We rent crate-handling machines to meat and dairy plants. We need a palletizing robot arm, complete with stand and gripper, that moves stacks of crates from conveyors into roll cages. It changes plants several times a year, and the people who run it don't own it.

1. Volume: 200 a year.
2. It carries 180 kg at the tool flange, gripper included, 3.15 m from its turning axis. At least 80 kg of that must be crates.
3. Crates are 600 x 400 mm, with a foot set back 20 mm and 12 mm high. Stacks are up to 1.0 m high. Old crates crack when squeezed.
4. Cages stand on any side, 2.5 m from the axis. They are open towards the robot, with decks 200 mm above the floor. A carried stack must pass 100 mm above cages 1.7 m high.
5. Six stacks a minute, over two shifts.
6. Stacks are not strapped: keep them within 1 degree of upright, and never drop one when power or air fails.
7. The machine is hosed down daily. Electrical parts: IP67.
8. Supply: 400 V three-phase, 7.8 kW; air at 6 bar.
9. No single lift over 2 t, by forklift or crane. The stand's foot fits 2.0 x 2.0 m on a concrete floor.
10. The arm must also fit our existing floor frames: eight M24 on an 800 mm circle, in pairs 15 degrees apart about the diagonals, and two 20 mm guide pins on that circle, on neighbouring diagonals.
11. Our other grippers need M12 threads on a 200 mm circle, a 100 mm pilot and a 10 mm dowel at radius 80 mm.
12. Running slowly into the end of any arm or turning movement must not damage the arm.
13. Price: middle of the market. Breakdowns cost us more than the purchase.

The maker is a machine builder that casts, machines and welds. Its mill takes no piece over 1,000 mm, and it can't mill a piece after welding.

---

**What the cages ask of the arm**

1. **Four axes, held level by rods.** A stack only has to travel, rise and turn about a vertical axis. A six-axis arm would need two more wrist drives to keep it upright. Instead, two parallelograms tie the wrist to the waist: a lower rod of 1,280 mm, a plate at the elbow and an upper rod of 1,350 mm. They work without power. A gantry would also do the job, but has to be rebuilt at every plant.

2. **Link lengths from the reach.** The lower arm is 1,280 mm and the forearm 1,350 mm. With the angle between them held to 160 degrees, shoulder to wrist is 2,590 mm. The shoulder's 300 mm offset and the flange's 260 mm make that 3,150 mm.

3. **Shoulder halfway up the wrist's travel.** A stack's underside hangs 1,539 mm below the wrist pivot. The wrist must therefore work from 1,739 mm (on the deck) to 3,339 mm (over the cages), with its middle at 2,539 mm. A pedestal of 1,750 mm puts the shoulder at 2,565 mm. On the floor the shoulder would be at 815 mm, and the wrist would need 3,180 mm of arm at 2.5 m out; it has 2,590.

**Keeping weight off the elbow**

4. **Both arm drives sit at the shoulder.** A motor and reducer weigh 96 kg. At the elbow they would add 96 x 9.81 x 1.28 = 1,200 N m to the shoulder. Instead, the forearm is driven by a 500 mm crank and a rear link.

5. **Torque.** The payload alone asks 180 x 9.81 x 1.35 = 2,400 N m of the forearm drive. With the arm's own weight I estimate 3,300 N m on each drive, the shoulder's with its balancer. A 35 N m servo through 171:1 at 80% gives 4,800 N m; the reducer limits that to 4,400 rated and 11,000 peak. At 130 deg/s the motor turns at 3,700 rpm, under its 4,000, but only in short bursts: its rated torque ends at 1,500 rpm, or 53 deg/s.

6. **Spring balancer.** Three nested springs total about 35 N/mm. At full lean they are compressed 307 mm: 10.7 kN on a 278 mm lever, or 3,000 N m. A gas spring would be slimmer, but loses its charge unnoticed in a rental fleet.

7. **Rear link.** At peak torque and 20 degrees between the arms it carries 11,000 / (0.5 x sin 20°) = 64 kN. The 76.2 x 38.1 x 4.76 mm S355 tube buckles at about 260 kN. The crank is ductile iron, its neck a deep channel with a gusset to the fork.

8. **Two reducers on one shoulder line.** Bolted rigidly, they would fight each other. Only the right cheek centres its reducer. The left seat is 0.8 mm wider, so that reducer takes its place from the crank, which runs on a stub on the lower arm, and is then clamped.

**Turning 3.15 m of arm**

9. **The waist reducer is also the slewing bearing.** The payload tilts it with 180 x 9.81 x 3.15 = 5.6 kN m; with the arm I estimate 12.4 at rest, against 20.58 allowed. A separate slewing ring would work against the reducer's own preloaded bearings. The reducer is hollow, so ten cables and hoses rise through an 84 mm tube. An offset motor drives it by a 28:110 gear pair, 139:1 in all: 3,100 N m rated, 7,800 peak.

10. **Half a turn each way, and still a hard stop.** A fixed lug would cost its own width of travel. Here the base's lug tips a hanging pin through 21 degrees before it blocks, so the waist passes 180 degrees both ways. Polyurethane buffers stop the arms one degree past their working ranges. The tool flange has no room for a tipping pin, with the hoses coiled round it, and a limit in the controller alone is no hard stop. So a 20 mm pin in its rim meets a fixed lug under the reducer, 168 degrees each way. The lost angle lies where the stack would hang back towards the arm.

**Lifting old crates without squeezing them**

11. **Ledges, not friction.** Clamping 90 kg at a friction of 0.3 needs 90 x 9.81 / 0.6 = 1.5 kN on each side of the bottom crate. Instead, two jaws slide ledges 16 mm under its rim, beside the 20 mm setback of its foot. The jaws close to their cylinders' ends and leave 1 mm a side. They open 50 mm each, which leaves 34 mm clear.

12. **Loss of air or power.** Each cylinder has a spring lock that holds 2,000 N with the jaw shut. The two-coil valve stays where it was, and every servo has a spring brake.

**Arms longer than the mill**

13. **Each arm is two castings.** They are A356 aluminium, since iron with the same walls weighs about 2.6 times as much. Each half ends in an inner flange, milled in the same set-ups as its bores. A dowel, a diamond pin and M16 screws join them (six in the lower arm, four in the forearm). Welding is out, as the bores could not be corrected afterwards.

**Making, at 200 a year**

- Sand castings: base, connector box and motor covers in iron; waist and crank in ductile iron; arms, elbow plate and wrist in A356. They need draft, cores and machining stock, but no costly dies.
- Pivot shafts and rod pins: turned 42CrMo4 with ground journals.
- Rods and rear link: sawn tube welded to finished eyes. Jig mandrels set the length to 0.2 mm, so there are no adjusters.
- Pedestal: welded 304 plate. Shims under the base bring its four pads within 0.2 mm of one plane.
- Gripper: 304 frames bedded in epoxy on milled aluminium brackets, which absorbs welding error.
- Bought: servos, reducers, bearings, seals, buffers, rails, cylinders, valve and plugs.

**Assembly and service**

1. Anchor and level the pedestal.
2. Build waist, reducer and base as one column, and bolt it on. Add connector box and waist motor.
3. Fit reducer 2. Lower in the joined arm and crank, then fit reducer 3, covers and motors.
4. Hang the forearm; add rear link, wrist, elbow plate and rods.
5. Hang the balancer, held at length by a jack.
6. Lay the harness up the tube and through both arms, with slack loops at shoulder and elbow.
7. Bolt on the gripper and set each axis to its zero mark.

Motors come off without opening the arms. Four panel buttons release one brake each. Before either job the arms must be propped, as nothing else holds them.

**Check against the brief**

- Volume: suits sand casting and welding jigs.
- 180 kg at 3.15 m: reach met; torque met by estimate. A load test must follow, as a stack's middle hangs 200 mm beside the flange's axis. The gripper takes about 90 kg, leaving 90 for crates: met.
- Crates and stack height: met for crates up to 402 mm wide, as a bulged one would be squeezed; 1,117 mm is free above the ledges. At 6 bar a jaw would press a bulged crate with 1,750 N, so a pressure regulator on the valve panel lowers the air that shuts the jaws. It is set in tests with old crates. A jaw that a bulge stops short stays unlocked, so the same tests must show that its reed switch then keeps the robot from lifting.
- Cages: reach met at deck and over the top, on all sides. The open gripper is about 630 mm wide, so the cages' clear width must still be checked.
- Six a minute: to be tested. Taking the arm's inertia as equal to the payload's, 3,600 kg m² in all, a 90 degree swing takes 1.7 s at peak torque. At its fastest that takes 7,800 x 1.85 = 14 kW, over the supply's 7.8, so the cycle must be worked out within that limit. Heating over two shifts is open, until each motor's mean torque is known.
- Upright within 1 degree: to be tested. Rod length errors give at most 0.15 degrees; play and flexing come on top.
- No dropped stacks: jaws met at rest once locked, as level ledges aren't pushed apart by weight, but the sideways push of an emergency stop must be worked out against the lock's 2,000 N; missed at the arms, whose brakes have no torque set yet. They must hold 3,300 / 171 = 19 N m at the motor, to be confirmed with the order. Stopping an arm on its way down takes more: that torque has to be worked out and ordered, and it adds to the waist bearing's load.
- IP67: to be tested. Box and motors are sealed, and the gripper's valve and switches and all plugs are ordered to IP67. That covers immersion, not jets, so daily hosing needs its own test. The arms' hollows drain, but are not sealed.
- Supply: 400 V and 6 bar met. 7.8 kW is to be tested: the motors' ratings add up to 17.8 kW, so the controller, whose cabinet stands apart and is not part of this design, must limit them together.
- Lifts: weight met, balance on the waist's lifting threads to be tested, fork pockets still to be designed; arm 1,650 kg, pedestal 1,010 kg, 2,750 kg with the gripper. Foot: met, 1,750 mm square.
- Floor frames: bolts and pins met. The connector box's underside is level with the base's, so a frame that runs on under the box needs raised pads. Other grippers: met, but their screws may go no more than 20 mm into the tool flange, as the fixed lug passes 2 mm above its rim.
- Slow overrun: to be tested at waist, arms and tool flange. At the flange the drive's peak presses the pin with 1,500 / 0.108 = 14 kN, 8 mm above its seat, which bends it to about 140 MPa. After a full-speed crash, buffers and stop pins are renewed.
- Price: not costed; reducers and castings must be quoted first. Breakdowns: not shown, as the life of reducers, bearings and springs has yet to be calculated.

The weakest spot is the waist bearing in an emergency stop: an estimated 38 kN m against 39.2 momentary. In ordinary moves, axes 2 and 3 may not use their peaks together. The supplier must confirm those ratings. Even so, 3% is too little for a bearing that holds up the whole arm: the waist needs a reducer with stronger main bearings, sized once the stop is calculated, at the cost of weight and wider seats. The model that follows still lacks this reducer and the brake torque, and both hold up its release. In the gripper, a jaw that closes on an obstacle right at one post may bend that post: at 6 bar, 1,750 N on 1.07 m gives about 280 MPa, and 304 yields at some 210. The regulator's setting must prevent that, or the post needs a thicker wall.

design.py (build123d, millimetres) builds the pieces and their assembly, and ends with product, the parts list, where each made piece names the folder of its shop programs. Its other words: bodies: what moves as one, the first standing still; joins: how the copies of a body hold; joints: a tree, each at 0 in the pose drawn; stops: copies that meet at the end of a range; loops: pins that close a linkage; couples: gears, screws, belts and cables; followers: pushed along until they touch; springs: their two ends; cables: drawn only; order: each copy with the way it comes from, and how far; show: about six seconds of the product at work; stands: false if it is held, hung or bolted down; mounted: what a wall, door or bench holds; pushed: stays until it is moved on; carries: the load of its use; yearly: how many are made in a year; spec: the ratings, loads, sizes and flows of such a product; drives: what moves each axis; tools: tool points with their payload. Part 1 of 6:

FILE: design.py
"""Four-axis crate palletizer, 180 kg at 3.15 m, on a stainless pedestal, with a stack gripper."""

import math
from bisect import bisect
from dataclasses import dataclass
from functools import cache
from itertools import accumulate

from build123d import *


# ---------------------------------------------------------------- axes and links
# Pieces of the arm lie with x along their link, y upward in the arm's plane and z toward the robot's right.
PEDESTAL_H = 1750
SHOULDER_X, SHOULDER_H = 300, 815
LOWER_ARM, FOREARM, TAIL = 1280, 1350, 500
WRIST_X, WRIST_DROP = 260, 247
LOW_PIN, UP_PIN = (-440, 150), (320, 250)  # levelling pins, from shoulder or elbow and from elbow or wrist pivot
SPRING_PIN = (0, 280)  # balancer pin, from the shoulder
LOW_ROD_Z, UP_ROD_Z, BALANCER_Z = 375, 190, -342  # the balancer's rod passes 10 outside its cheek
SWING, LEAN, RISE = 65, 37, 7

DRAFT = 1.5
PLAY = 0.04  # off a shaft that slips into its bore
PILOT_PLAY = 0.12  # off a large pilot that its bolts clamp
TIGHT = 0.02  # on a journal, or off a seat, that takes a pressed bearing ring
CUP_PRESS = 0.03  # off the seat of a taper bearing's outer ring, N7
PRESS = 0.04  # on a steel pin, shaft or sleeve that is pressed into a casting
EDGE_BREAK = 0.4  # off a cut edge that a hand meets
OVERRUN = 1  # degrees from the end of an arm's working range to its buffer
PITCH = {3: 0.5, 4: 0.7, 5: 0.8, 6: 1, 8: 1.25, 10: 1.5, 12: 1.75, 16: 2, 20: 2.5, 24: 3}
TAP_DRILL = {3: 2.5, 4: 3.3, 5: 4.2, 6: 5, 8: 6.8, 10: 8.5, 12: 10.2, 16: 14, 20: 17.5, 24: 21}
CLEAR = {3: 3.4, 4: 4.5, 5: 5.5, 6: 6.6, 8: 9, 10: 11, 12: 13.5, 16: 17.5, 20: 22, 24: 25}


def polar(r, angle, centre=(0, 0)):
    return centre[0] + r * math.cos(math.radians(angle)), centre[1] + r * math.sin(math.radians(angle))


def circle(d, count, start=0, centre=(0, 0)):
    """Spots on a bolt circle."""
    return [polar(d / 2, start + 360 * k / count, centre) for k in range(count)]


def corners(w, h, centre=(0, 0)):
    return [(centre[0] + i * w / 2, centre[1] + j * h / 2) for i, j in ((1, 1), (-1, 1), (-1, -1), (1, -1))]


def facing(way, at):
    """The face that looks along way at that coordinate. Spots on it are (x, y) on a z face, (x, z) on a y face and (y, z) on an x face."""
    return way, at


@dataclass(frozen=True)
class Holes:
    """Equal holes in one face. tap: depth of the thread d; sink: (diameter, depth) of a counterbore; lead: chamfer at the mouth."""

    face: tuple
    spots: list
    d: float
    depth: float
    tap: float = 0
    sink: tuple = None
    lead: float = 0
    fine: float = 0

    @property
    def pitch(self):
        return self.fine or PITCH[self.d]

    @property
    def drill(self):
        return self.d if not self.tap else self.d - self.fine if self.fine else TAP_DRILL[self.d]

    @property
    def out(self):
        return Vector(*[(axis == self.face[0][1]) * int(self.face[0][0] + "1") for axis in "XYZ"])

    @property
    def mouths(self):
        k = "XYZ".index(self.face[0][1])
        return [Vector(*spot[:k], self.face[1], *spot[k:]) for spot in self.spots]

    def seats(self, lift=0):
        """Where the screws' heads bear."""
        return [Location(Plane(p + self.out * (lift - (self.sink[1] if self.sink else 0)), z_dir=self.out)) for p in self.mouths]


def tapped(face, spots, d, depth, through=False, fine=0):
    """Threads of that depth; a blind one is drilled three pitches deeper."""
    return Holes(face, spots, d, depth if through else depth + math.ceil(3 * (fine or PITCH[d])), tap=depth, fine=fine)


def eyes(face, spots, depth):
    """Holes by which a casting is screwed to the mill's table; each gets a taper plug afterwards."""
    return tapped(face, spots, 8, depth, through=True, fine=1)


def broken(profile):
    """(diameter, z) corners of a turned profile, with the chamfer that a third number asks for."""
    out = []
    for before, corner, after in zip(profile[-1:] + profile[:-1], profile, profile[1:] + profile[:1]):
        if len(corner) == 2:
            out.append(corner)
            continue
        for other in (before, after):
            dr, dz = (other[0] - corner[0]) / 2, other[1] - corner[1]
            share = corner[2] / math.hypot(dr, dz)
            out.append((corner[0] + 2 * dr * share, corner[1] + dz * share))
    return out


def spun(profile):
    with BuildPart() as part:
        with BuildSketch(Plane.XZ):
            Polygon(*[(d / 2, z) for d, z in broken(profile)], align=None)
        revolve(axis=Axis.Z)
    return part.part


def ring(outside, inside, z0, z1, edge=0):
    """The profile of a plain ring or disc."""
    rim = (edge,) if edge else ()
    return [(inside, z0, *rim * bool(inside)), (outside, z0, *rim), (outside, z1, *rim), (inside, z1, *rim * bool(inside))]


def drill(*groups, turns=(0,), frames=None):
    """Takes these holes out of the piece that is being built, again at each of the turns about z, or on each of the frames."""
    tools = []
    for holes in groups:
        top, wall = -holes.sink[1] if holes.sink else 0, []
        if holes.sink:
            wall += [(holes.sink[0], 0), (holes.sink[0], top)]
        wall += [(holes.d + 2 * holes.lead, top), (holes.d, top - holes.lead)] if holes.lead else [(holes.d, top)]
        if 0 < holes.tap < holes.depth:
            wall += [(holes.d, -holes.tap), (holes.drill, -holes.tap), (holes.drill, -holes.depth)]
        else:
            wall += [(holes.d, -holes.depth)]
        tool = spun([(0, 0), *wall, (0, -holes.depth)])
        tools += [frame * (Plane(p, z_dir=holes.out) * tool) for p in holes.mouths for frame in frames or [Rot(0, 0, turn) for turn in turns]]
    add(tools, mode=Mode.SUBTRACT)


def belt(circles, inset=0):
    """The outline that runs anticlockwise round circles (x, y, r), tangent to each; a negative r is a hollow curve."""
    rounds, edges, lines = [(Vector(x, y), r - inset) for x, y, r in circles], [], []
    for (a, ra), (b, rb) in zip(rounds, rounds[1:] + rounds[:1]):
        way = (b - a).normalized().rotate(Axis.Z, math.degrees(math.asin((ra - rb) / (b - a).length)))
        lines.append((a + Vector(way.Y, -way.X) * ra, b + Vector(way.Y, -way.X) * rb, way))
    for (start, end, way), following in zip(lines, lines[1:] + lines[:1]):
        edges += [Edge.make_line(start, end), Edge.make_tangent_arc(end, way, following[0])]
    return Face(Wire(edges))


def oblong(x0, x1, y0, y1, r):
    return [(x1 - r, y1 - r, r), (x0 + r, y1 - r, r), (x0 + r, y0 + r, r), (x1 - r, y0 + r, r)]


def slot(a, b, width):
    return [(*a, width / 2), (*b, width / 2)]


def slab(circles, z0, z1, edge=0, inset=0, draft=DRAFT, back=0):
    """An outline raised from z0 to z1 with draft; edge rounds its far rim and back its near one."""
    with BuildPart() as part:
        if draft:
            loft([Pos(0, 0, z) * belt(circles, inset + abs(z - z0) * math.tan(math.radians(draft))) for z in (z0, z1)], ruled=True)
        else:
            extrude(Pos(0, 0, z0) * belt(circles, inset), z1 - z0, dir=(0, 0, 1))
        for r, z in ((edge, z1), (back, z0)):
            if r:
                fillet(part.edges().filter_by_position(Axis.Z, z - 0.01, z + 0.01), r)
    return part.part


def track(circles, width, z0, z1):
    """A band of that width along an outline."""
    return slab(circles, z0, z1, inset=-width / 2, draft=0) - slab(circles, z0, z1, inset=width / 2, draft=0)


def boss(spot, r, z0, z1, draft=DRAFT):
    """A round boss, or the pocket of that shape, of radius r at z0."""
    return Solid.make_cone(r, r - abs(z1 - z0) * math.tan(math.radians(draft)), abs(z1 - z0), Plane((*spot, z0), z_dir=(0, 0, z1 - z0))) if draft else Solid.make_cylinder(r, abs(z1 - z0), Plane((*spot, z0), z_dir=(0, 0, z1 - z0)))


def bore(spot, d, z0, z1):
    return boss(spot, d / 2, z0, z1, 0)


def block(x0, x1, y0, y1, z0, z1):
    return Solid.make_box(x1 - x0, y1 - y0, z1 - z0, Plane((x0, y0, z0)))


@dataclass(frozen=True)
class Mark:
    """An axis' zero mark: a V that runs at that angle from radius r over the rim of a face. It meets its fellow on the reducer's case."""

    face: tuple
    r: float
    angle: float = 90
    depth: float = 1.5
    length: float = 16

    @property
    def ends(self):
        return [Vector(*polar(r, self.angle), self.face[1]) for r in (self.r, self.r + self.length)]

    def notch(self):
        with BuildPart() as notch:
            with BuildSketch(Plane.YZ):
                Polygon((0, -self.depth), (self.depth, 0), (-self.depth, 0), align=None)
            extrude(amount=self.length)
            add(spun([(0, -self.depth), (2 * self.depth, 0), (0, 0)]))
        return Pos(self.ends[0]) * Rot(0, 0, self.angle) * Rot(180 * (self.face[0] == "-Z"), 0, 0) * notch.part


# ---------------------------------------------------------------- bought units, by their catalogue sizes


@dataclass(frozen=True)
class Servo:
    square: float
    length: float
    flange: float
    pilot: float
    bolts: float
    screw: int
    shaft: float
    reach: float
    key: tuple  # width, height, length
    end_screw: int
    sockets: tuple  # thread and place of the power socket and of the encoder's

    @property
    def seal_seat(self):
        return self.pilot + 2.7 * FACE_SEAL, FACE_SEAT


@dataclass(frozen=True)
class Pivot:
    """Two taper roller bearings back to back. Their outer rings are pressed against a shoulder; a nut clamps the inner ones on a spacer that is ground to set the preload."""

    bore: float
    outside: float
    width: float
    cup: float
    land: float  # where the lip seal runs
    seal_w: float
    cover_d: float
    cover_t: float
    bolts: float
    pitch: float
    nut_d: float
    nut_t: float
    ear: float  # the fork's bores
    shoulder: float
    spacer: float

    def half(self, gap):
        return gap / 2 + self.cup + CAGE_ROOM

    def seats(self, spot, gap, centre=0):
        """Both bearing seats, and the shoulder between them."""
        return [*[Holes(facing(way, centre + side * self.half(gap)), [spot], self.outside - CUP_PRESS, self.cup + CAGE_ROOM, lead=1) for way, side in (("+Z", 1), ("-Z", -1))], Holes(facing("+Z", centre + gap / 2), [spot], self.shoulder, gap)]

    def threads(self, spot, gap, centre=0):
        return [tapped(facing(way, centre + side * self.half(gap)), circle(self.bolts, 4, 45, spot), 6, 14) for way, side in (("+Z", 1), ("-Z", -1))]


FACE_SEAL, FACE_SEAT = 2, 1.5  # cord of the O-ring under a motor, and the depth of its seat
MAIN_MOTOR = Servo(180, 288, 20, 114.3, 200, 12, 35, 79, (10, 8, 50), 12, ((40, -16), (17, 26)))  # 180 mm servo face, 5.5 kW
WRIST_MOTOR = Servo(130, 180, 12, 110, 145, 8, 22, 55, (6, 6, 32), 6, ((24, -14), (17, 18)))  # 130 mm servo face, 1.3 kW
SHOULDER_STEP = 10  # from a motor's face to its shaft's shoulder
KEY_ROOM = 0.41  # a hub's keyway, as a share of the key's height
CAGE_ROOM, COVER_SPIGOT = 8, 4  # from an outer ring to the housing's face, and how far a cover reaches into that
BIG = Pivot(65, 100, 23, 17.5, 80, 10, 140, 14, 120, 2, 85, 12, 82, 90, 72)  # 32013, seal 80 x 100 x 10, nut KMK 13
SMALL = Pivot(40, 68, 19, 14.5, 50, 8, 108, 12, 90, 1.5, 58, 9, 52, 60, 46)  # 32008, seal 50 x 68 x 8, nut KMK 8
ELBOW_GAP, WRIST_GAP, CLOSE_GAP = 89, 65, 8  # shoulders between the outer rings
COLLAR_PLAY, COLLAR_LEN = 0.5, 30  # of a spacer's centring collar in that shoulder
EYE_BEARING, STUB_BEARING, GEAR_BEARING = (30, 62, 25), (60, 110, 22), (100, 125, 13)  # sealed spherical roller bearing BS2-2206, NU 212, 6820
STUB_RACE, STUB_SEAL = 72, (80, 110, 10)  # the rollers float along the inner ring, so the two reducers do not press on each other
WASHER_D, WASHER_T = 35, 5  # DIN 6340 M12
DOWEL_D, DOWEL_LEN, DOWEL_OUT = 10, 30, 7  # a pin clocks each reducer's carrier
DOWEL_DEPTH = 12  # its holes in lower arm and crank are blind, as they lie between the O-rings that keep the carriers' grease in
DIAMOND_LAND, DIAMOND_FLANK = 0.2, 35  # a pin beside a spigot or a round dowel is a diamond, and bears only across the line to it, on two lands of that share of its diameter
CHEEK_BUFFER, LINK_BUFFER = (100, 40, 16, 30), (63, 30, 12, 22)  # diameter, height, and the stud's thread and length
BUFFER_D, BUFFER_H = CHEEK_BUFFER[:2]
ARM_RATIO, WRIST_RATIO, HOLLOW_RATIO = 171, 81, 35.4

# Reducer 1, heights over the base face
R1_SEAT, R1_FLANGE, R1_FACE, R1_TOP, R1_INPUT = 270, 300, 340, 380, 396
R1_CARRIER_D, R1_PILOT, R1_FLANGE_D = 340, 390, 460
R1_CARRIER_BOLTS, R1_CASE_BOLTS = circle(270, 12, 15), circle(425, 16, 11.25)
R1_DOWEL, R1_DRAIN = (135, 0), tapped(facing("+X", R1_PILOT / 2), [(0, 292)], 10, 25, through=True, fine=1)
# Reducers 2 and 3, from the arm's middle plane
HUB_Z, CHEEK_Z, R2_FLANGE_T, R2_END = 170, 300, 18, 328
R2_CARRIER_D, R2_PILOT, R2_FLANGE_D, R2_SPIGOT_D, SPIGOT_H = 280, 328, 400, 100, 6
R2_CARRIER_BOLTS, R2_CASE_BOLTS = circle(220, 12, 15), circle(366, 16, 11.25)
R2_CASE_SCREWS, R2_DOWEL, R2_FACE_RINGS = circle(366, 8, 22.5), (110, 0), (190, 246)  # the case's own screws; an O-ring each side of the carrier bolts
# Reducer 4, heights from the wrist pivot
BOWL_FACE, ADAPTER_T, R4_FLANGE_T, R4_FACE, R4_TOP, MOTOR4_FACE = -170, 10, 16, -224, -152, -118
R4_CARRIER_D, R4_PILOT, R4_FLANGE_D, ADAPTER_D = 146, 170, 244, 196
R4_CARRIER_BOLTS, R4_CASE_BOLTS = circle(124, 6, 45), circle(224, 8, 22.5)
R4_DOWEL_WAY = 135
R4_DOWEL = polar(62, R4_DOWEL_WAY)

# ---------------------------------------------------------------- pedestal
PEDESTAL_W, FOOT_W, FOOT_OPENING = 1180, 1750, 1000
FOOT_T, TOP_T, WALL_T = 19.05, 25.4, 4.76
SEAT_PLATE, SHIM_T, SEAT_SIZE = 12.7, 1.21, (70, 180)  # four pads under the base; the welded pedestal is levelled, and each shim picked from the gauges 0.3 to 2.28 to bring them within 0.2 of one plane
SEAT_T = SEAT_PLATE + SHIM_T
WALL_H = PEDESTAL_H - FOOT_T - TOP_T - SEAT_T
SKIRT_H = 215
RIB_T, RIB_H, RIB_AT, RIB_SLOT = 9.53, 250, 280, 10  # four crossed ribs, wall to wall between the base bolts
SKIRT_SCREWS = [(x, -180) for x in (-540, 0, 540)]
ANCHORS = [polar(along, turn, polar(FOOT_W / 2 - 70, turn + 90)) for turn in (0, 90, 180, 270) for along in (-740, -340, -260, 260, 340, 740)]
ANCHOR_HOLE = 22
BOLT_R, BOLT_SPREAD, SEAT_WAYS = 400, 7.5, range(45, 360, 90)
BASE_BOLTS = [polar(BOLT_R, way + side * BOLT_SPREAD) for way in SEAT_WAYS for side in (-1, 1)]  # M24 on a circle of 800
SEAT_BOLTS, GUIDE_D, GUIDE_LEN = [polar(BOLT_R, side * BOLT_SPREAD, (-BOLT_R, 0)) for side in (-1, 1)], 20, 50  # two guide pins place the base
GUIDE_OUT, BASE_PADS = 16, [polar(BOLT_R, way) for way in SEAT_WAYS]
SEAT_GUIDE, TOP_GUIDES = Holes(facing("+Z", SEAT_PLATE), [(0, 0)], GUIDE_D, SEAT_PLATE), Holes(facing("+Z", TOP_T), BASE_PADS, GUIDE_D, TOP_T)
TOP_THREADS = tapped(facing("+Z", TOP_T), BASE_BOLTS, 24, TOP_T, through=True)
WALL_THREADS = tapped(facing("+Z", WALL_T), [(x, WALL_H + TOP_T + y) for x, y in SKIRT_SCREWS], 5, WALL_T, through=True)

# ---------------------------------------------------------------- base and connector box
BASE_R, BASE_H, BASE_WALL, BASE_NOSE_R, PAD_H = 425, 95, 27, 250, 5
BASE_PLAN = [(BASE_R - BASE_NOSE_R, BASE_R - BASE_NOSE_R, BASE_NOSE_R), (40 - BASE_R, BASE_R - 40, 40), (40 - BASE_R, 40 - BASE_R, 40), (BASE_R - BASE_NOSE_R, BASE_NOSE_R - BASE_R, BASE_NOSE_R)]
BASE_GUIDES = Holes(facing("-Z", 0), BASE_PADS[:2], GUIDE_D, 20, lead=1)
SIDE_PAD_W, SIDE_PAD_T, SIDE_PAD_H = 200, 48, 118
SIDE_THREADS = [tapped(facing(way, side * (BASE_R + 1)), [spot], d, 18) for way, side in (("+Y", 1), ("-Y", -1)) for spot, d in (((0, 45), 12), ((-20, 66), 8))]
NECK_R, CONE_R, CONE_H, NECK_T, NECK_HOLE = 195, 290, 185, 35, 130
BOX_FACE, BOX_END, BOX_W, BOX_H, BOX_WALL, BOX_FLOOR = -430, -780, 820, 195, 18, 14
BOX_BAR, GUTTER_W, GUTTER_DEPTH, BOX_PAD_H, LID_T = 68, 22, 28, 110, 4.76
BOX_SEAT_W, WAY_W, WAY_H = 600, 180, 66  # cable way from the box into the base
BOX_LUG_X, BOX_LUG_R, BOX_LUG_T = -490, 38, 12
BOX_LUG_THREADS = [tapped(facing(way, side * (BOX_W / 2 + BOX_LUG_T)), [(BOX_LUG_X, BOX_H - BOX_LUG_R - 8)], 16, 18) for way, side in (("+Y", 1), ("-Y", -1))]
BOX_BOLTS = [(y, 45) for y in (-250, -150, 150, 250)]
BASE_HOLES = Holes(facing("+Z", BASE_H), BASE_BOLTS, CLEAR[24], BASE_H, sink=(46, 2))
BASE_EYES = eyes(facing("+Z", BASE_H), [polar(345, a + side * 14) for a in (0, 90, 180, 270) for side in (-1, 1)], BASE_WALL)
NECK_SEAT = Holes(facing("+Z", R1_SEAT + SPIGOT_H), [(0, 0)], R1_CARRIER_D, SPIGOT_H, lead=1)
NECK_HOLES = Holes(facing("-Z", R1_SEAT - NECK_T), R1_CARRIER_BOLTS, CLEAR[16], NECK_T, sink=(28, 2))
NECK_DOWEL, NECK_MARK = Holes(facing("+Z", R1_SEAT), [R1_DOWEL], DOWEL_D, NECK_T), Mark(facing("+Z", R1_SEAT + SPIGOT_H), NECK_R - 10)
# Stop of axis 1: a pin hangs in the waist, and the base's lug tips it until it lies against its pocket, just past half a turn either way
STOP_R, STOP_D, STOP_LEN, STOP_HEAD, STOP_PIVOT, STOP_SWING, AXLE_D, AXLE_LEN = 260, 44.45, 170, 22, 415, 21, 16, 90
AXLE_THREAD = tapped(facing("-Z", 0), [(0, 0)], 8, 16)  # the axle is a hardened pull dowel, ISO 8735: a slide hammer draws it, and the bent pin drops out
LUG_TOP, LUG_FLANK, LUG_END = 272, 36, 290
LUG_ROOM = oblong(NECK_R, LUG_END - 18, -22, 22, 18)


def stop_side(down):
    """How far the tipped pin's upper and lower sides lie from the plumb line, that far under its axle."""
    lean = math.radians(STOP_SWING)
    return [down * math.tan(lean) + side * STOP_D / 2 / math.cos(lean) for side in (1, -1)]


BASE_THREADS = tapped(facing("-X", BOX_FACE), BOX_BOLTS, 12, 22)
LID_X0, LID_X1 = BOX_END + BOX_BAR + GUTTER_W, BOX_FACE - 8
LID_SCREWS = [(x, y) for x in (LID_X0 + 12, LID_X1 - 12) for y in (-380, -130, 130, 380)]
LID_THREADS = tapped(facing("+Z", BOX_H), LID_SCREWS, 6, 12)
LID_OPENING = oblong(LID_X0 + 24, LID_X1 - 24, 36 - BOX_W / 2, BOX_W / 2 - 36, 14)
LID_PLUG, LID_PLUG_D = (-500, 70), 50
PANEL_W, PANEL_H, PANEL_T, PANEL_Z, PANEL_X = 640, 96, 6.35, 56, BOX_END - 2
PANEL_WAY = (576, 44)
CORD, GROOVE_W, GROOVE_H = 3, 3.969, 2.4  # O-rings under lid and panel
LID_GROOVE, PANEL_GROOVE = [(x, y, r + 4.5) for x, y, r in LID_OPENING], oblong(-PANEL_WAY[0] / 2 - 6, PANEL_WAY[0] / 2 + 6, -PANEL_WAY[1] / 2 - 6, PANEL_WAY[1] / 2 + 6, 9)
PANEL_SCREWS = [(y, PANEL_Z + up) for y in (-305, 0, 305) for up in (-38, 38)]
PANEL_THREADS = tapped(facing("-X", PANEL_X), PANEL_SCREWS, 6, 12)
BOX_SEAL_D = 20  # an O-ring round each screw shuts its hole against the base, whose threads are blind
BOX_HOLES = Holes(facing("+X", BOX_FACE), BOX_BOLTS, CLEAR[12], BOX_WALL + 6, sink=(BOX_SEAL_D, GROOVE_H))
BOX_EYES = tapped(facing("+Z", BOX_FLOOR), corners(30, 720, (-630, 0)) + [(-485, -360), (-485, 360)], 10, BOX_FLOOR, through=True, fine=1)  # plugged afterwards
WAY_LOW, WAY_Z, TRANSIT_T = BOX_FLOOR + 6, 43, 20
LANES = [(-74, 15), (-54, 15), (-34, 15), (-15, 12), (1, 7), (15, 7), (29, 7), (43, 7), (57, 7), (72, 8)]  # each cable's place across the way, and its diameter
SOCKET_AT, AIR_AT = (-190, -60), 200  # power and signal sockets, air inlet
POWER_WAY, POWER_SCREWS, POWER_SIZE, POWER_LOCKS = (113, 35), corners(130, 32), (120, 43, 29), [(-66, 0), (66, 0)]  # rectangular connector, size 24 B
POWER_THREADS = tapped(facing("+Z", PANEL_T), [(SOCKET_AT[0] + y, z) for y, z in POWER_SCREWS], 4, PANEL_T, through=True)
SIGNAL_THREAD = tapped(facing("+Z", PANEL_T), [(SOCKET_AT[1], 0)], 24, PANEL_T, through=True, fine=1.5)
AIR_THREAD = tapped(facing("+Z", PANEL_T), [(AIR_AT, 0)], 16, PANEL_T, through=True, fine=1.5)
BUTTON_THREADS = tapped(facing("+Z", PANEL_T), [(y, 0) for y in range(10, 131, 40)], 16, PANEL_T, through=True, fine=1)  # brake release, axes 1 to 4
EARTH_THREAD = tapped(facing("+Z", BOX_FLOOR), [(-590, -240)], 5, 7.5)
BOARD_W, BOARD_H, BOARD_T, BOARD_AT, STANDOFF_H = 120, 80, 1.6, (-590, 200), 12
BOARD_SCREWS, BOARD_HOLE, BOARD_CORNER = corners(BOARD_W - 12, BOARD_H - 12), 4.3, 3
ENCODER_PLUGS, SUPPLY_PLUG, BATTERY_PLUG = [(x, -28) for x in (-38, -17, 7, 34)], (-22, 28), (34, 28)
ENCODER_POLES = 8, 10, 12, 14  # each axis has a plug of its own size, so that no two leads can be swapped
BATTERY_AT, BATTERY_EARS = (-590, 300), [(-45, 0), (45, 0)]
FLOOR_THREADS = tapped(facing("+Z", BOX_FLOOR), [(c[0] + x, c[1] + y) for c, spots in ((BOARD_AT, BOARD_SCREWS), (BATTERY_AT, BATTERY_EARS)) for x, y in spots], 4, 8)

# ---------------------------------------------------------------- rod eyes and their pins
EYE_R, EYE_T, EYE_NECK, EYE_LEN, EYE_LIP_D, EYE_BOLTS, EYE_SOCKET = 47, 46, 50, 85, 54, 77, 10
EYE_OFF, PIN_BOSS_R, PIN_BOSS_T, PIN_POCKET, PIN_COLLAR = 26, 42, 43, 50, 36  # EYE_OFF: from the boss to the rod's middle
THRUST_WASHER = 74, 48, 2  # ISO 6525, centred on the pin's flange and bonded to the boss by its back, so that only its lining rubs: the bearings follow their pins' tilt, and it ends a rod's roll at 1.5 degrees
JIG_SLIDE = 1  # each eye is finished first, and slides on its tube until the welding jig's two mandrels set the length, to 0.2
PIN_FLANGE_D, PIN_FLANGE_T, BOSS_WASHER_D, BOSS_WASHER_T = THRUST_WASHER[1] - 0.2, 11, 42, 8  # they spread the screw's 38 kN (80 N m) to under 60 MPa on the boss
ROD_D, ROD_WALL, CAP_D, CAP_T = 38.1, 3.2, 92, 12
EYE_SEAT = Holes(facing("+Z", EYE_T / 2), [(0, 0)], EYE_BEARING[1], (EYE_T + EYE_BEARING[2]) / 2, lead=1)
EYE_THREADS = tapped(facing("+Z", EYE_T / 2), circle(EYE_BOLTS, 3), 5, 12)
EYE_MOUTH = Holes(facing("+X", EYE_LEN), [(0, 0)], 38.5, EYE_SOCKET)
EYE_VENT = Holes(facing("+X", EYE_LEN - EYE_SOCKET), [(0, 0)], 6, EYE_LEN - EYE_SOCKET - EYE_BEARING[1] / 2 + 1)  # vents the tube while it is welded; the bearing shuts it
CAP_HOLES = Holes(facing("+Z", CAP_T), EYE_THREADS.spots, CLEAR[5], CAP_T, sink=(10, 6))


def pin_hole(spot, z, side):
    """The bore for a rod pin whose rod lies at z, on that side of the boss."""
    return Holes(facing("+Z" if side > 0 else "-Z", z - side * EYE_OFF), [spot], EYE_BEARING[0], PIN_BOSS_T, lead=1)


def pin_seat(spot, z, side):
    """The spot face for the washer behind that boss."""
    return Holes(facing("-Z" if side > 0 else "+Z", z - side * (EYE_OFF + PIN_BOSS_T + 3)), [spot], BOSS_WASHER_D + 2, 3)


# ---------------------------------------------------------------- waist, from the shoulder axis
AXIS1 = -SHOULDER_X
DECK_TOP, DECK_T, DECK_R, DECK_RIM, DECK_LOW, DECK_NOSE = -335, 31, 305, 22, -405, 110
RING_R, RING_FACE, CEILING = 232, R1_FACE - SHOULDER_H, -369
CHEEK_R, CHEEK_IN, CHEEK_SKIN, CHEEK_RIM, CHEEK_OUT = 250, 185, 38, 22, CHEEK_Z - 3
CHEEK_FOOT = [(20 - CHEEK_R, DECK_LOW + 20, 20), (DECK_NOSE - 30, DECK_LOW + 70, 70), (0, 0, CHEEK_R)]
RIGHT_CHEEK = [*CHEEK_FOOT, (*LOW_PIN, 50), (-CHEEK_R - 100, -90, -100)]
LEFT_CHEEK = [*CHEEK_FOOT[:2], (205, 70, 103), (*SPRING_PIN, 62), (-2, 0, CHEEK_R - 2)]
REST_PAD = (-40, 40, 321, 343, -275, -192)  # the waist stands on it while its ring is milled
LIFT_AT, LIFT_R = polar(262, 19), 30  # for swivel eyes M20, which pass the motor cover
HORN_RIB = slot((-215, 45), (-385, 125), 32)
DECK_PAD_W, DECK_PAD_IN, DECK_PAD_OUT = 320, 262, 308
WINDOW = slot((-35, -280), (35, -280), 46)
MODULE, PINION_TEETH, GEAR_TEETH, GEAR_W, BACKLASH = 3, 28, 110, 30, 0.1
MOTOR1_WAY, MOTOR1_FACE = 249, DECK_TOP - 4
MOTOR1 = polar(MODULE * (PINION_TEETH + GEAR_TEETH) / 2, MOTOR1_WAY, (AXIS1, 0))
MOTOR1_SEAT, PINION_ROOM = 190, 102
TUBE_D, TUBE_BORE, TUBE_FLANGE_D, TUBE_FLANGE_T, TUBE_RING, TUBE_BOLTS = 100, 84, 150, 18, 140, circle(126, 4, 45)
STOP_AT, STOP_MOUTH, STOP_BLOCK, STOP_ROOM = (AXIS1 - STOP_R, STOP_PIVOT - SHOULDER_H), 70, 77, 46
RING_BOSS_W, RING_BOSS_R, RING_BOSS_LOW, RING_BOSS_WAYS = 36, 244, -455, [a for a in range(9, 360, 18) if not (85 < a < 133 or 160 < a < 200)]
RING_BOSSES = [Pos(AXIS1, RING_BOSS_LOW + 22) * Rot(0, a + 90, 0) * Pos(0, 0, RING_BOSS_R) for a in RING_BOSS_WAYS]
RING_BOSS_THREAD = tapped(facing("+Z", 0), [(0, 0)], 8, 12)
BUFFER_THREAD, LINK_BUFFER_THREAD = [tapped(facing("+Z", 0), [(0, 0)], d, stud + 4) for _, _, d, stud in (CHEEK_BUFFER, LINK_BUFFER)]

# Stops of axes 2 and 3: pads (x, y, z) on lower arm and crank meet buffers on shelves inside the cheeks
ARM_RANGE, FORE_RANGE, FOLD = (-42, 85), (-120, 20), 20  # lower arm from upright, forearm above level, least angle between them
NECK_HALF, PAD_R = 100, BUFFER_D / 2 + 1  # the crank meets its buffers with the flat edges of its neck
ARM_PADS, CRANK_PADS = [(x, y, 122) for x, y in ((150, -202), (220, 98))], [(-210, side * NECK_HALF, -115) for side in (-1, 1)]
SHELF_T, SHELF_FLARE, SHELF_RIB, SHELF_BACK = 46, 40, 40, 60  # a shelf's thickness, how far it widens in the cheek's pocket, its gusset's thickness, and this one's depth at the cheek's rim
SHELF_SLANTS = (0.6, 0.3, 0.2, 0.5)  # each gusset leans inward, to stay within its cheek


def buffer_seat(angle, x, y, z):
    """The foot of the buffer that a pad meets when its link stands at that angle; its z points at the pad."""
    return Rot(0, 0, angle) * Pos(x, y + math.copysign(BUFFER_H, y), z) * Rot(math.copysign(90, y), 0, 0)


# Each row: the link's angle at the stop, and its pad
SHELVES = [(90 - ARM_RANGE[1] - OVERRUN, *ARM_PADS[0]), (90 - ARM_RANGE[0] + OVERRUN, *ARM_PADS[1]), (FORE_RANGE[1] + OVERRUN, *CRANK_PADS[0]), (FORE_RANGE[0] - OVERRUN, *CRANK_PADS[1])]
CHEEK_BUFFERS = [buffer_seat(*row) for row in SHELVES]


def about_axis1(spots):
    return [(AXIS1 + x, -y) for x, y in spots]


# Only the right cheek centres its reducer. The left one takes its place from the crank on the stub bearing, floating in its seat, and is then clamped by its 24 screws
SEAT_FLOAT = 0.8
CHEEK_BORES = [Holes(facing(way, side * CHEEK_Z), [(0, 0)], R2_PILOT + room, CHEEK_SKIN + 3, lead=1) for way, side, room in (("+Z", 1, 0), ("-Z", -1, SEAT_FLOAT))]
CHEEK_THREADS = [tapped(facing(way, side * CHEEK_Z), R2_CASE_BOLTS + R2_CASE_SCREWS, 12, 26) for way, side in (("+Z", 1), ("-Z", -1))]
CHEEK_EYES = [eyes(facing(way, side * CHEEK_OUT), [(-208, -315), (-150, -315), (-210, -110), (168, -170), (92, -300)], CHEEK_SKIN) for way, side in (("+Z", 1), ("-Z", -1))]
LIFT_THREADS = [tapped(facing(way, side * CHEEK_Z), [LIFT_AT], 20, 34) for way, side in (("+Z", 1), ("-Z", -1))]
FORK_THREADS = [tapped(facing(way, side * DECK_PAD_OUT), [(AXIS1 + x, (DECK_TOP + DECK_LOW) / 2 - 8) for x in (-130, 130)], 20, 22) for way, side in (("+Z", 1), ("-Z", -1))]  # for fork-lift pockets
AXLE_HOLE = Holes(facing("-X", AXIS1 - DECK_R), [(STOP_AT[1], 0)], AXLE_D, AXLE_LEN + 1)
KEEPER_THREAD = tapped(AXLE_HOLE.face, [(STOP_AT[1] + 17, 0)], 8, DECK_R - STOP_R - STOP_ROOM / 2, through=True)  # a large washer on this screw keeps the axle in
LARGE_WASHER_HOLE = 8.4  # hole
LARGE_WASHER_D = 24  # outer diameter
LARGE_WASHER_T = 2  # thickness
WAIST_PINS = [pin_hole(LOW_PIN, LOW_ROD_Z, 1), pin_hole(SPRING_PIN, BALANCER_Z, -1)]
WAIST_PIN_SEATS = [pin_seat(LOW_PIN, LOW_ROD_Z, 1), pin_seat(SPRING_PIN, BALANCER_Z, -1)]
RING_BORE = Holes(facing("-Y", RING_FACE), [(AXIS1, 0)], R1_PILOT, R1_TOP - R1_FACE + 2, lead=1)
RING_THREADS = tapped(facing("-Y", RING_FACE), about_axis1(R1_CASE_BOLTS), 12, 23)
TUBE_SEAT = Holes(facing("-Y", CEILING), [(AXIS1, 0)], TUBE_D, DECK_TOP - CEILING, lead=1)
TUBE_HOLES = Holes(facing("+Y", DECK_TOP), about_axis1(TUBE_BOLTS), CLEAR[8], DECK_TOP - CEILING, sink=(15, 12))
MOTOR1_BORE = Holes(facing("+Y", MOTOR1_FACE), [MOTOR1], MAIN_MOTOR.pilot, 12, sink=MAIN_MOTOR.seal_seat, lead=0.5)
MOTOR1_THREADS = tapped(facing("+Y", MOTOR1_FACE), circle(MAIN_MOTOR.bolts, 4, 45, MOTOR1), 12, 20)
DECK_PORTS = tapped(facing("+Y", DECK_TOP), [(AXIS1 - 40, 140), (AXIS1 - 130, 60)], 10, DECK_T, through=True, fine=1)
DECK_EYES = eyes(facing("+Y", DECK_TOP), [polar(260, a, (AXIS1, 0)) for a in (140, 157, 204)] + corners(70, 280, (20, 0)), DECK_T)

GEAR_LIP, GEAR_SPIGOT_D, GEAR_BOLTS, PINION_HUB, PINION_END, PINION_W, END_WASHER_D, END_WASHER_T = 4, 134, circle(168, 6), 58, -82, 34, 48, 5
GEAR_HOLES = Holes(facing("+Z", R1_INPUT + GEAR_W), GEAR_BOLTS, CLEAR[8], GEAR_W, sink=(15, 9))
TUBE_THREADS = tapped(facing("+Z", SHOULDER_H + CEILING), TUBE_BOLTS, 8, 10)

# Motor covers, from the reducer's flange
MCOVER_D, MCOVER_SKIRT, MCOVER_T, MCOVER_PAD_D, MCOVER_H, MCOVER_ROOM = 440, 16, 28, 256, 46, 16
MOTOR_Z = CHEEK_Z + R2_FLANGE_T + MCOVER_H
MCOVER_HOLES = Holes(facing("+Z", MCOVER_T), R2_CASE_BOLTS, CLEAR[12], MCOVER_T, sink=(22, 12))
MCOVER_POCKETS, MCOVER_PILOT = Holes(facing("-Z", 0), R2_CASE_SCREWS, 22, 13), Holes(facing("-Z", 0), [(0, 0)], R2_PILOT, 13, lead=2)
MCOVER_BORE = Holes(facing("+Z", MCOVER_H), [(0, 0)], MAIN_MOTOR.pilot, MCOVER_H - MCOVER_ROOM, sink=MAIN_MOTOR.seal_seat, lead=0.5)
MCOVER_THREADS = tapped(facing("+Z", MCOVER_H), circle(MAIN_MOTOR.bolts, 4, 45), 12, 18)
MCOVER_JACKS = eyes(facing("+Z", MCOVER_T), circle(366, 4, 45), MCOVER_T)  # they also draw it off its O-ring
MCOVER_PORTS = tapped(facing("+Z", MCOVER_H), [(0, 110), (0, -110)], 10, MCOVER_H - MCOVER_ROOM, through=True, fine=1)

# ---------------------------------------------------------------- lower arm: rows are x, front, rear, left, right, fullness
FLANGE_WALL, JOINT_SCREW, JOINT_WASHER, JOINT_DOWEL, DRIVER_HOLE = 40, (16, 70), (28, 17, 2.5), (16, 40), 20  # each screw is drawn to 80 kN and sees 50 at most, at the drives' peak
ARM_WALL, ARM_DRAFT = 18, 4
ARM_ROWS = [(-160, -160, 141, -54, 164, 6, 0), (20, -168, 140, -54, 164, 6, 0), (170, -196, 100, -54, 162, 6, 0), (300, -212, 64, -54, 150, 5, 0), (380, -212, 52, -54, 144, 5, 0), (470, -206, 48, -68, 144, 5, 0), (590, -194, 46, -104, 134, 5, 0),
            (720, -178, 46, -108, 120, 5, 0), (900, -152, 50, -96, 98, 5, 0), (1050, -128, 60, -82, 82, 5, 0), (1190, -102, 70, -68, 68, 5, 0), (1270, -84, 78, -66, 66, 5, 0), (1360, -78, 78, -66, 66, 5, 0)]
CHANNEL_Y, CHANNEL_W, CHANNEL_END = 116, 56, 190  # the rear link lies in this channel of the foot at full stretch, 21 off its floor
HUB_R, HUB_T, STUB_Z, STUB_T, STUB_PILOT, STUB_FLANGE_D, STUB_FLANGE_T, HEAD_R = 132, 42, -58, 26, 90, 150, 12, 76
FOOT_WAY, BEAM_WAY, ARM_WAY, ARM_GROMMET_T = (-146, 0), (1100, 54), slot((-16, 0), (16, 0), 48), 24  # cable windows
ARM_LANES = [(-14.5, 12), (-2.5, 7), (7, 7), (17, 8)]  # each cable's place across the arms, and its diameter
HUB_BORE = Holes(facing("+Z", HUB_Z), [(0, 0)], R2_SPIGOT_D, HUB_T, lead=1)
HUB_THREADS = tapped(facing("+Z", HUB_Z), R2_CARRIER_BOLTS, 16, HUB_T, through=True)
HUB_DOWEL, HUB_MARK = Holes(facing("+Z", HUB_Z), [R2_DOWEL], DOWEL_D, DOWEL_DEPTH), Mark(facing("+Z", HUB_Z), HUB_R - 5, 0, length=10)
STUB_BORE = Holes(facing("-Z", STUB_Z), [(0, 0)], STUB_PILOT, STUB_T, lead=1)
STUB_BOLTS = circle(122, 12)
STUB_THREADS = tapped(facing("-Z", STUB_Z), STUB_BOLTS, 8, 18)
STUB_HOLES = Holes(facing("+Z", STUB_FLANGE_T), STUB_BOLTS, CLEAR[8], STUB_FLANGE_T, sink=(15, 8))
HEAD_SEATS, HEAD_THREADS = BIG.seats((LOWER_ARM, 0), ELBOW_GAP), BIG.threads((LOWER_ARM, 0), ELBOW_GAP)
FOOT_EYES, BEAM_EYES = [(175, -150), (175, 55), (315, -140), (315, -10)], [(470, -140), (470, -30), (1000, -80), (1000, 0)]

# ---------------------------------------------------------------- crank and rear link
FORK_IN, FORK_OUT, LINK_R, HEAD_D, HEAD_T, HEAD_BOLTS = 42, 72, 60, 104, 8, 88
CRANK_SIDE = [(0, 0, 150), (-150, NECK_HALF + 40, -40), (-300, NECK_HALF - 60, 60), (-TAIL, 0, LINK_R), (-300, 60 - NECK_HALF, 60), (-150, -NECK_HALF - 40, -40)]
FORK_SIDE = [(-290, 8, 20), (-420, 20, 40), *CRANK_SIDE[3:5], (-220, 20 - NECK_HALF, 20), (-220, -20, 20)]  # cut away on top, where the lower arm folds onto it
CRANK_T, CRANK_NOSE_Z, CRANK_NOSE_R, BRIDGE = 46, -74, 72, (-375, -325)
# At the drive's peak the link pulls 64 kN, to one side of the neck. The neck is a channel as deep as the room between the lower arm and motor 1, and a gusset braces it to the bridge, which keeps both to about 120 MPa
NECK_IN, NECK_OUT, NECK_KNEE, NECK_HEEL = -62, -95, -315, -255
NECK_HOLLOW, NECK_WEB = oblong(-300, -152, -68, 68, 30), 44
GUSSET, GUSSET_T = [(BRIDGE[1] - 5, 30), (BRIDGE[1] - 5, -70), (-230, -70)], 50
CRANK_BORE = Holes(facing("-Z", -HUB_Z), [(0, 0)], R2_SPIGOT_D, SPIGOT_H + 2, lead=1)
STUB_STEP, CRANK_CORE = 35, 94  # from the arm to the bearing; the bore behind its seat
CRANK_SEAT = Holes(facing("+Z", CRANK_NOSE_Z), [(0, 0)], STUB_BEARING[1] - TIGHT, CRANK_NOSE_Z - STUB_Z + STUB_STEP + STUB_BEARING[2], lead=1)
CIRCLIP_D, CIRCLIP_SLOT, CIRCLIP_T, CIRCLIP_W, CIRCLIP_LUG, CIRCLIP_GAP, CIRCLIP_HOLE = 114, 4.15, 4, 9, 10.4, 12, 3.5  # DIN 472, 110 x 4, and its groove
CRANK_GROOVE = Holes(facing("+Z", STUB_Z - STUB_STEP + CIRCLIP_SLOT), [(0, 0)], CIRCLIP_D, CIRCLIP_SLOT)
CRANK_DOWEL, CRANK_MARK = Holes(facing("-Z", -HUB_Z), [(-R2_DOWEL[0], 0)], DOWEL_D, DOWEL_DEPTH), Mark(facing("-Z", -HUB_Z), R2_CARRIER_D / 2 - 5, length=10)
CRANK_THREADS = tapped(facing("-Z", -HUB_Z), R2_CARRIER_BOLTS, 16, CRANK_T + 20, through=True)
LINK_W, LINK_T, LINK_WALL, LINK_NECK, LINK_OFF = 76.2, 38.1, 4.76, 120, 12.7  # the tube lies behind the line of its pins
LINK_SEATS, LINK_THREADS = SMALL.seats((0, 0), CLOSE_GAP), SMALL.threads((0, 0), CLOSE_GAP)
LINK_SPIGOT, LINK_SPIGOT_LEN = (LINK_W - 2 * LINK_WALL - 0.4, LINK_T - 2 * LINK_WALL - 0.4, 5), 10  # milled 0.4 under the bore that the batch of tube has, it places the tube and backs the weld
# Two buffers on the lower arm's back end the parallelogram's range: the link's lower eye meets one when the arms fold, its upper eye the other when they stretch
FOLD_AT = polar(TAIL, FOLD - OVERRUN)
LINK_BUFFERS = [Pos(x, FOLD_AT[1] - LINK_R - LINK_BUFFER[1]) * Rot(-90, 0, 0) for x in (FOLD_AT[0], LOWER_ARM - FOLD_AT[0])]
LINK_VENT = eyes(facing("+Y", LINK_T / 2), [(0, 60)], LINK_WALL)  # open while it is welded


def fork_holes(spot, outside, land, proud=0):
    """The seat of a pivot shaft's head, its screws, and the bores of both ears."""
    top = outside + proud
    return [Holes(facing("+Z", top), [spot], land, top, sink=(HEAD_D + 1, HEAD_T + proud), lead=1), tapped(facing("+Z", outside - HEAD_T), circle(HEAD_BOLTS, 4, 45, spot), 6, 14), Holes(facing("-Z", -top), [spot], SMALL.ear, top, lead=1)]


TAIL_HOLES, CRANK_TAIL = fork_holes((-TAIL, 0), FORK_OUT, SMALL.ear), fork_holes((-TAIL, 0), FORK_OUT, SMALL.ear, 1)
CRANK_LUGS, LUG_W, LUG_T = [(100, 124, -140), (-490, 76, -48)], 28, 20  # two pairs of lugs hold it on the mill, so that no hole lies in the load's way
CRANK_EYES = [Holes(facing("+Z", z), [(x, y), (x, -y)], CLEAR[8], LUG_T) for x, y, z in CRANK_LUGS]

# ---------------------------------------------------------------- forearm: rows are x, under, top, left, right, fullness
FORE_WALL = 15
ROOT_ROWS = [(-415, 42, 90, -56, 56, 4, 0), (-345, 58, 160, -82, 82, 4, 0), (-260, 76, 244, -96, 96, 5, 0), (-170, 88, 290, -102, 102, 5, 0), (-80, 93, 300, -103, 103, 5, 0), (150, 92, 282, -102, 102, 5, 0)]
SEAM_ROWS = [(330, 79, 260, -99, 99, 5, 0), (410, 73, 250, -98, 98, 5, 0), (490, 65, 237, -96, 96, 5, 0)]  # both castings' lofts run through these
NOSE_ROWS = [(790, 32, 194, -82, 82, 5, 0), (1070, -10, 132, -66, 66, 5, 0), (1260, -44, 84, -54, 54, 5, 0), (1340, -58, 62, -51, 51, 5, 0), (1408, -58, 58, -51, 51, 5, 0)]
NOSE_FLAT = 0.25  # of its width: a flat on the tip, which keeps the casting short enough for the mill

ROOT_SLOT, NOSE_SLOT = slot((-5, 222), (170, 214), 48), slot((462, 156), (632, 140), 48)
ROOT_FLARE_Z, NOSE_FLARE_Z, FLARE, FLARE_H = 92, 84, 40, 16
ROOT_WAY, NOSE_WAY = (-165, 96), (1240, 80)  # cable windows
LEG_IN, LEG_OUT, LEG_BOSS_Z, LEG_BOSS_R, LEG_BEND = 92, 126, 145, 76, (-400, -235)
LEG_SIDE = [(0, 0, 86), (285, 102, 20), (-250, 84, 30), (-TAIL, 0, LINK_R), (-300, -330, -310)]
ELBOW_BORE = Holes(facing("-Z", -LEG_BOSS_Z), [(0, 0)], BIG.ear, 2 * LEG_BOSS_Z, lead=1)
ELBOW_MOUTH = Holes(facing("+Z", LEG_BOSS_Z), [(0, 0)], BIG.ear, 2, lead=1)
ELBOW_BOLTS, ELBOW_HEAD_D, ELBOW_HEAD_T, POST_PILOT = circle(108, 6), 134, 14, 50
ELBOW_THREADS = tapped(facing("-Z", -LEG_BOSS_Z), ELBOW_BOLTS, 10, 25)
TIP_SEATS, TIP_THREADS = SMALL.seats((FOREARM, 0), WRIST_GAP), SMALL.threads((FOREARM, 0), WRIST_GAP)
LEG_PADS, TIP_PADS, TIP_PAD_Z, FORE_PAD_R = [((-115, 62), LEG_OUT + 6), ((-325, 52), 110)], [(1195, 60), (1195, 12)], -64, 18
ROOT_EYES, NOSE_EYES = [*[spot for spot, _ in LEG_PADS], (370, 205), (370, 165)], [(720, 140), (720, 105), (1135, 67), (1135, 32)]  # M8 for the user's equipment
TIP_PAD_THREADS = tapped(facing("-Z", TIP_PAD_Z), TIP_PADS, 6, 10)
ROOT_DRAIN, NOSE_DRAIN = [Holes(facing("-Y", y), [(x, 0)], 10, 32) for x, y in ((-355, 52), (1280, -52))]  # at both ends of the hollow

# ---------------------------------------------------------------- elbow plate
PLATE_Z, PLATE_WEB, PLATE_RIM, PLATE_HALF = 266, 24, 20, 30
PLATE_SIDE = [(0, 0, 80), (*UP_PIN, 45), (-210, 1722, -1500), (*LOW_PIN, 45)]
PLATE_SEATS, PLATE_THREADS = BIG.seats((0, 0), CLOSE_GAP, PLATE_Z), BIG.threads((0, 0), CLOSE_GAP, PLATE_Z)
PLATE_PAD, PLATE_PAD_H = oblong(-82, 2, 126, 174, 10), 8
PLATE_PINS = [pin_hole(LOW_PIN, LOW_ROD_Z, 1), pin_hole(UP_PIN, UP_ROD_Z, -1)]
PLATE_PIN_SEATS = [pin_seat(LOW_PIN, LOW_ROD_Z, 1), pin_seat(UP_PIN, UP_ROD_Z, -1)]
PLATE_EYES = [eyes(facing("+Z", PLATE_Z + PLATE_WEB / 2 + high), spots, PLATE_WEB + high) for spots, high in (([(-290, 140), (180, 190)], 0), ([(-60, 150), (-20, 150)], PLATE_PAD_H))]

# ---------------------------------------------------------------- wrist, from its pivot
EAR_IN, EAR_OUT, EAR_R, SIDE_IN, SIDE_OUT, WRIST_LAND = 73, 140, 62, 101, 137, 70
BOWL_R, BOWL_H = 135, 36
HORN_SIDE = [(0, 0, EAR_R - 2), (160, -108, 60), (250, -78, 90), (*UP_PIN, 44), (108, 32, -34)]
HORN_PANEL, PANEL_DEPTH = [(128, -66, 16), (166, -100, 40), (250, -78, 66), (298, 165, 30)], 7
EAR_SIDE = [(0, 0, EAR_R - 2), (160, -108, 60), (300, -146, 22)]
WRIST_HOLES = fork_holes((0, 0), EAR_OUT, WRIST_LAND)
HORN_PIN, HORN_PIN_SEAT = pin_hole(UP_PIN, UP_ROD_Z, 1), pin_seat(UP_PIN, UP_ROD_Z, 1)
BOWL_BORE = Holes(facing("-Y", BOWL_FACE), [(WRIST_X, 0)], ADAPTER_D, BOWL_H, lead=1)
BOWL_THREADS = tapped(facing("-Y", BOWL_FACE), [(WRIST_X + x, y) for x, y in R4_CASE_BOLTS], 8, 18)
JUNCTION_AT, JUNCTION_EARS = (292, 125), [(0, -45), (0, 45)]
JUNCTION_THREADS = tapped(facing("+Z", SIDE_OUT), [(JUNCTION_AT[0], JUNCTION_AT[1] + y) for _, y in JUNCTION_EARS], 8, SIDE_OUT - SIDE_IN, through=True)
HORN_EYES = eyes(facing("+Z", SIDE_OUT), [(212, -38), (290, -60)], SIDE_OUT - SIDE_IN)
ADAPTER_ROOF = 26
ADAPTER_HOLES = Holes(facing("-Z", BOWL_FACE - ADAPTER_T), R4_CASE_BOLTS, CLEAR[8], ADAPTER_T)
ADAPTER_THREADS = tapped(facing("+Z", MOTOR4_FACE), circle(WRIST_MOTOR.bolts, 4, 45), 8, 15)
ADAPTER_PORT = tapped(facing("+Z", MOTOR4_FACE), [(0, 77)], 10, ADAPTER_ROOF, through=True, fine=1)
FLANGE_D, FLANGE_T, FLANGE_PILOT, FLANGE_BOLTS, DOWEL_WAY = 250, 26, 100, 200, 15  # tool face: M12 on 200, pilot 100 H7, dowel 10
DOWEL_AT = polar(80, DOWEL_WAY)
FLANGE_HUB_D, FLANGE_RIM, FLANGE_FLOOR, DRAIN_SEAT = 180, 20, WRIST_DROP + R4_FACE, 26  # an O-ring seals the drain to the carrier
FLANGE_THREADS = tapped(facing("-Z", 0), circle(FLANGE_BOLTS, 12), 12, FLANGE_RIM, through=True)
FLANGE_HOLES = Holes(facing("-Z", 0), R4_CARRIER_BOLTS, CLEAR[10], FLANGE_FLOOR, sink=(18, 11))
FLANGE_DOWELS, FLANGE_MARK = Holes(facing("-Z", 0), [DOWEL_AT, R4_DOWEL], DOWEL_D, FLANGE_T), Mark(facing("+Z", FLANGE_RIM), FLANGE_D / 2 - 12)
FLANGE_PORT = tapped(facing("-Z", 8), [(0, 0)], 10, FLANGE_FLOOR - FACE_SEAT - 8, through=True, fine=1)
# Stop of axis 4: a pin in the tool flange's rim meets a lug on a ring under the reducer's case, where the stack would hang back towards the arm
FLANGE_PIN_D, FLANGE_PIN_LEN, FLANGE_PIN_R, FLANGE_PIN_WAY = 20, 35, 108, 45
FLANGE_STOP_TOP, FLANGE_STOP_T, FLANGE_STOP_BORE = BOWL_FACE - ADAPTER_T - R4_FLANGE_T, 12, 192
FLANGE_LUG_W, FLANGE_LUG_END = 24, FLANGE_RIM - WRIST_DROP + 2
FLANGE_PIN_HOLE = Holes(facing("+Z", FLANGE_RIM), [polar(FLANGE_PIN_R, FLANGE_PIN_WAY)], FLANGE_PIN_D, FLANGE_RIM)
FLANGE_STOP_HOLES = Holes(facing("-Z", FLANGE_STOP_TOP - FLANGE_STOP_T), R4_CASE_BOLTS, CLEAR[8], FLANGE_STOP_T, sink=(15, 8))
FLANGE_TURN = 180 - math.degrees(math.asin((FLANGE_LUG_W + FLANGE_PIN_D) / 2 / FLANGE_PIN_R))

# ---------------------------------------------------------------- balancer, from its upper eye
CAN_D, CAN_WALL, CAN_LEN, CAN_END_T, CAN_SPIGOT, GLAND_SPIGOT = 203.2, 5, 600, 14, 8, 32
CAN_START, CAN_BORE = EYE_LEN + CAN_END_T, CAN_D - 2 * CAN_WALL + 0.4  # honed
RAM_D, RAM_LEN, PISTON_T, BUSH_D, BUSH_LEN = 69.85, 755, 22, 75, 40
COILS, COIL_FREE = {"Outer": (184, 16, 8), "Middle": (146, 12.5, 10), "Inner": (115, 10, 12)}, 525  # outside, wire, turns
COIL_STEP, COIL_GUIDES, WIPER = 6, [outside - 2 * wire - 2 for outside, wire, _ in COILS.values()], (70, 80, 7)  # steps on piston and gland centre each spring by its bore
GLAND_SCREWS, GLAND_SCREW_AT = range(0, 360, 45), 16
CAN_LEAD, CAN_LEAD_ANGLE = 2.5, 17  # it leads the gland's O-ring into the bore
CAN_MOUTH = CAN_BORE + 2 * CAN_LEAD * math.tan(math.radians(CAN_LEAD_ANGLE))
RAM_THREAD = tapped(facing("-Z", 0), [(0, 0)], 20, 34)
PISTON_PLAY, RIDER_W, RIDER_T, RIDER_GAP = 0.6, 15, 1.5, 4  # only its guide ring touches the greased bore
GLAND_SEAL_AT, NIPPLE_AT, NIPPLE_OUT, BREATHER_AT = 26.5, 195, 1.2, (0, 70)  # the can is sealed; the nipple lies over the middle of the piston's way, its tip short of the bore
GREASE_NIPPLE_D = 6  # thread, major diameter
GREASE_NIPPLE_DEEP = 5.5  # length of the thread
GREASE_NIPPLE_AF = 7  # hexagon, across flats
GREASE_NIPPLE_BODY = 3  # height of the hexagon
GREASE_NIPPLE_ANGLE = 0  # the head's lean from the thread's axis
GREASE_NIPPLE_Z = 3  # height at which the head's axis leaves the thread's
GREASE_NIPPLE_OUT = 0  # along the head's axis to its foot
GREASE_NIPPLE_HEAD = 6.5  # diameter of the head's bead, which the coupler grips
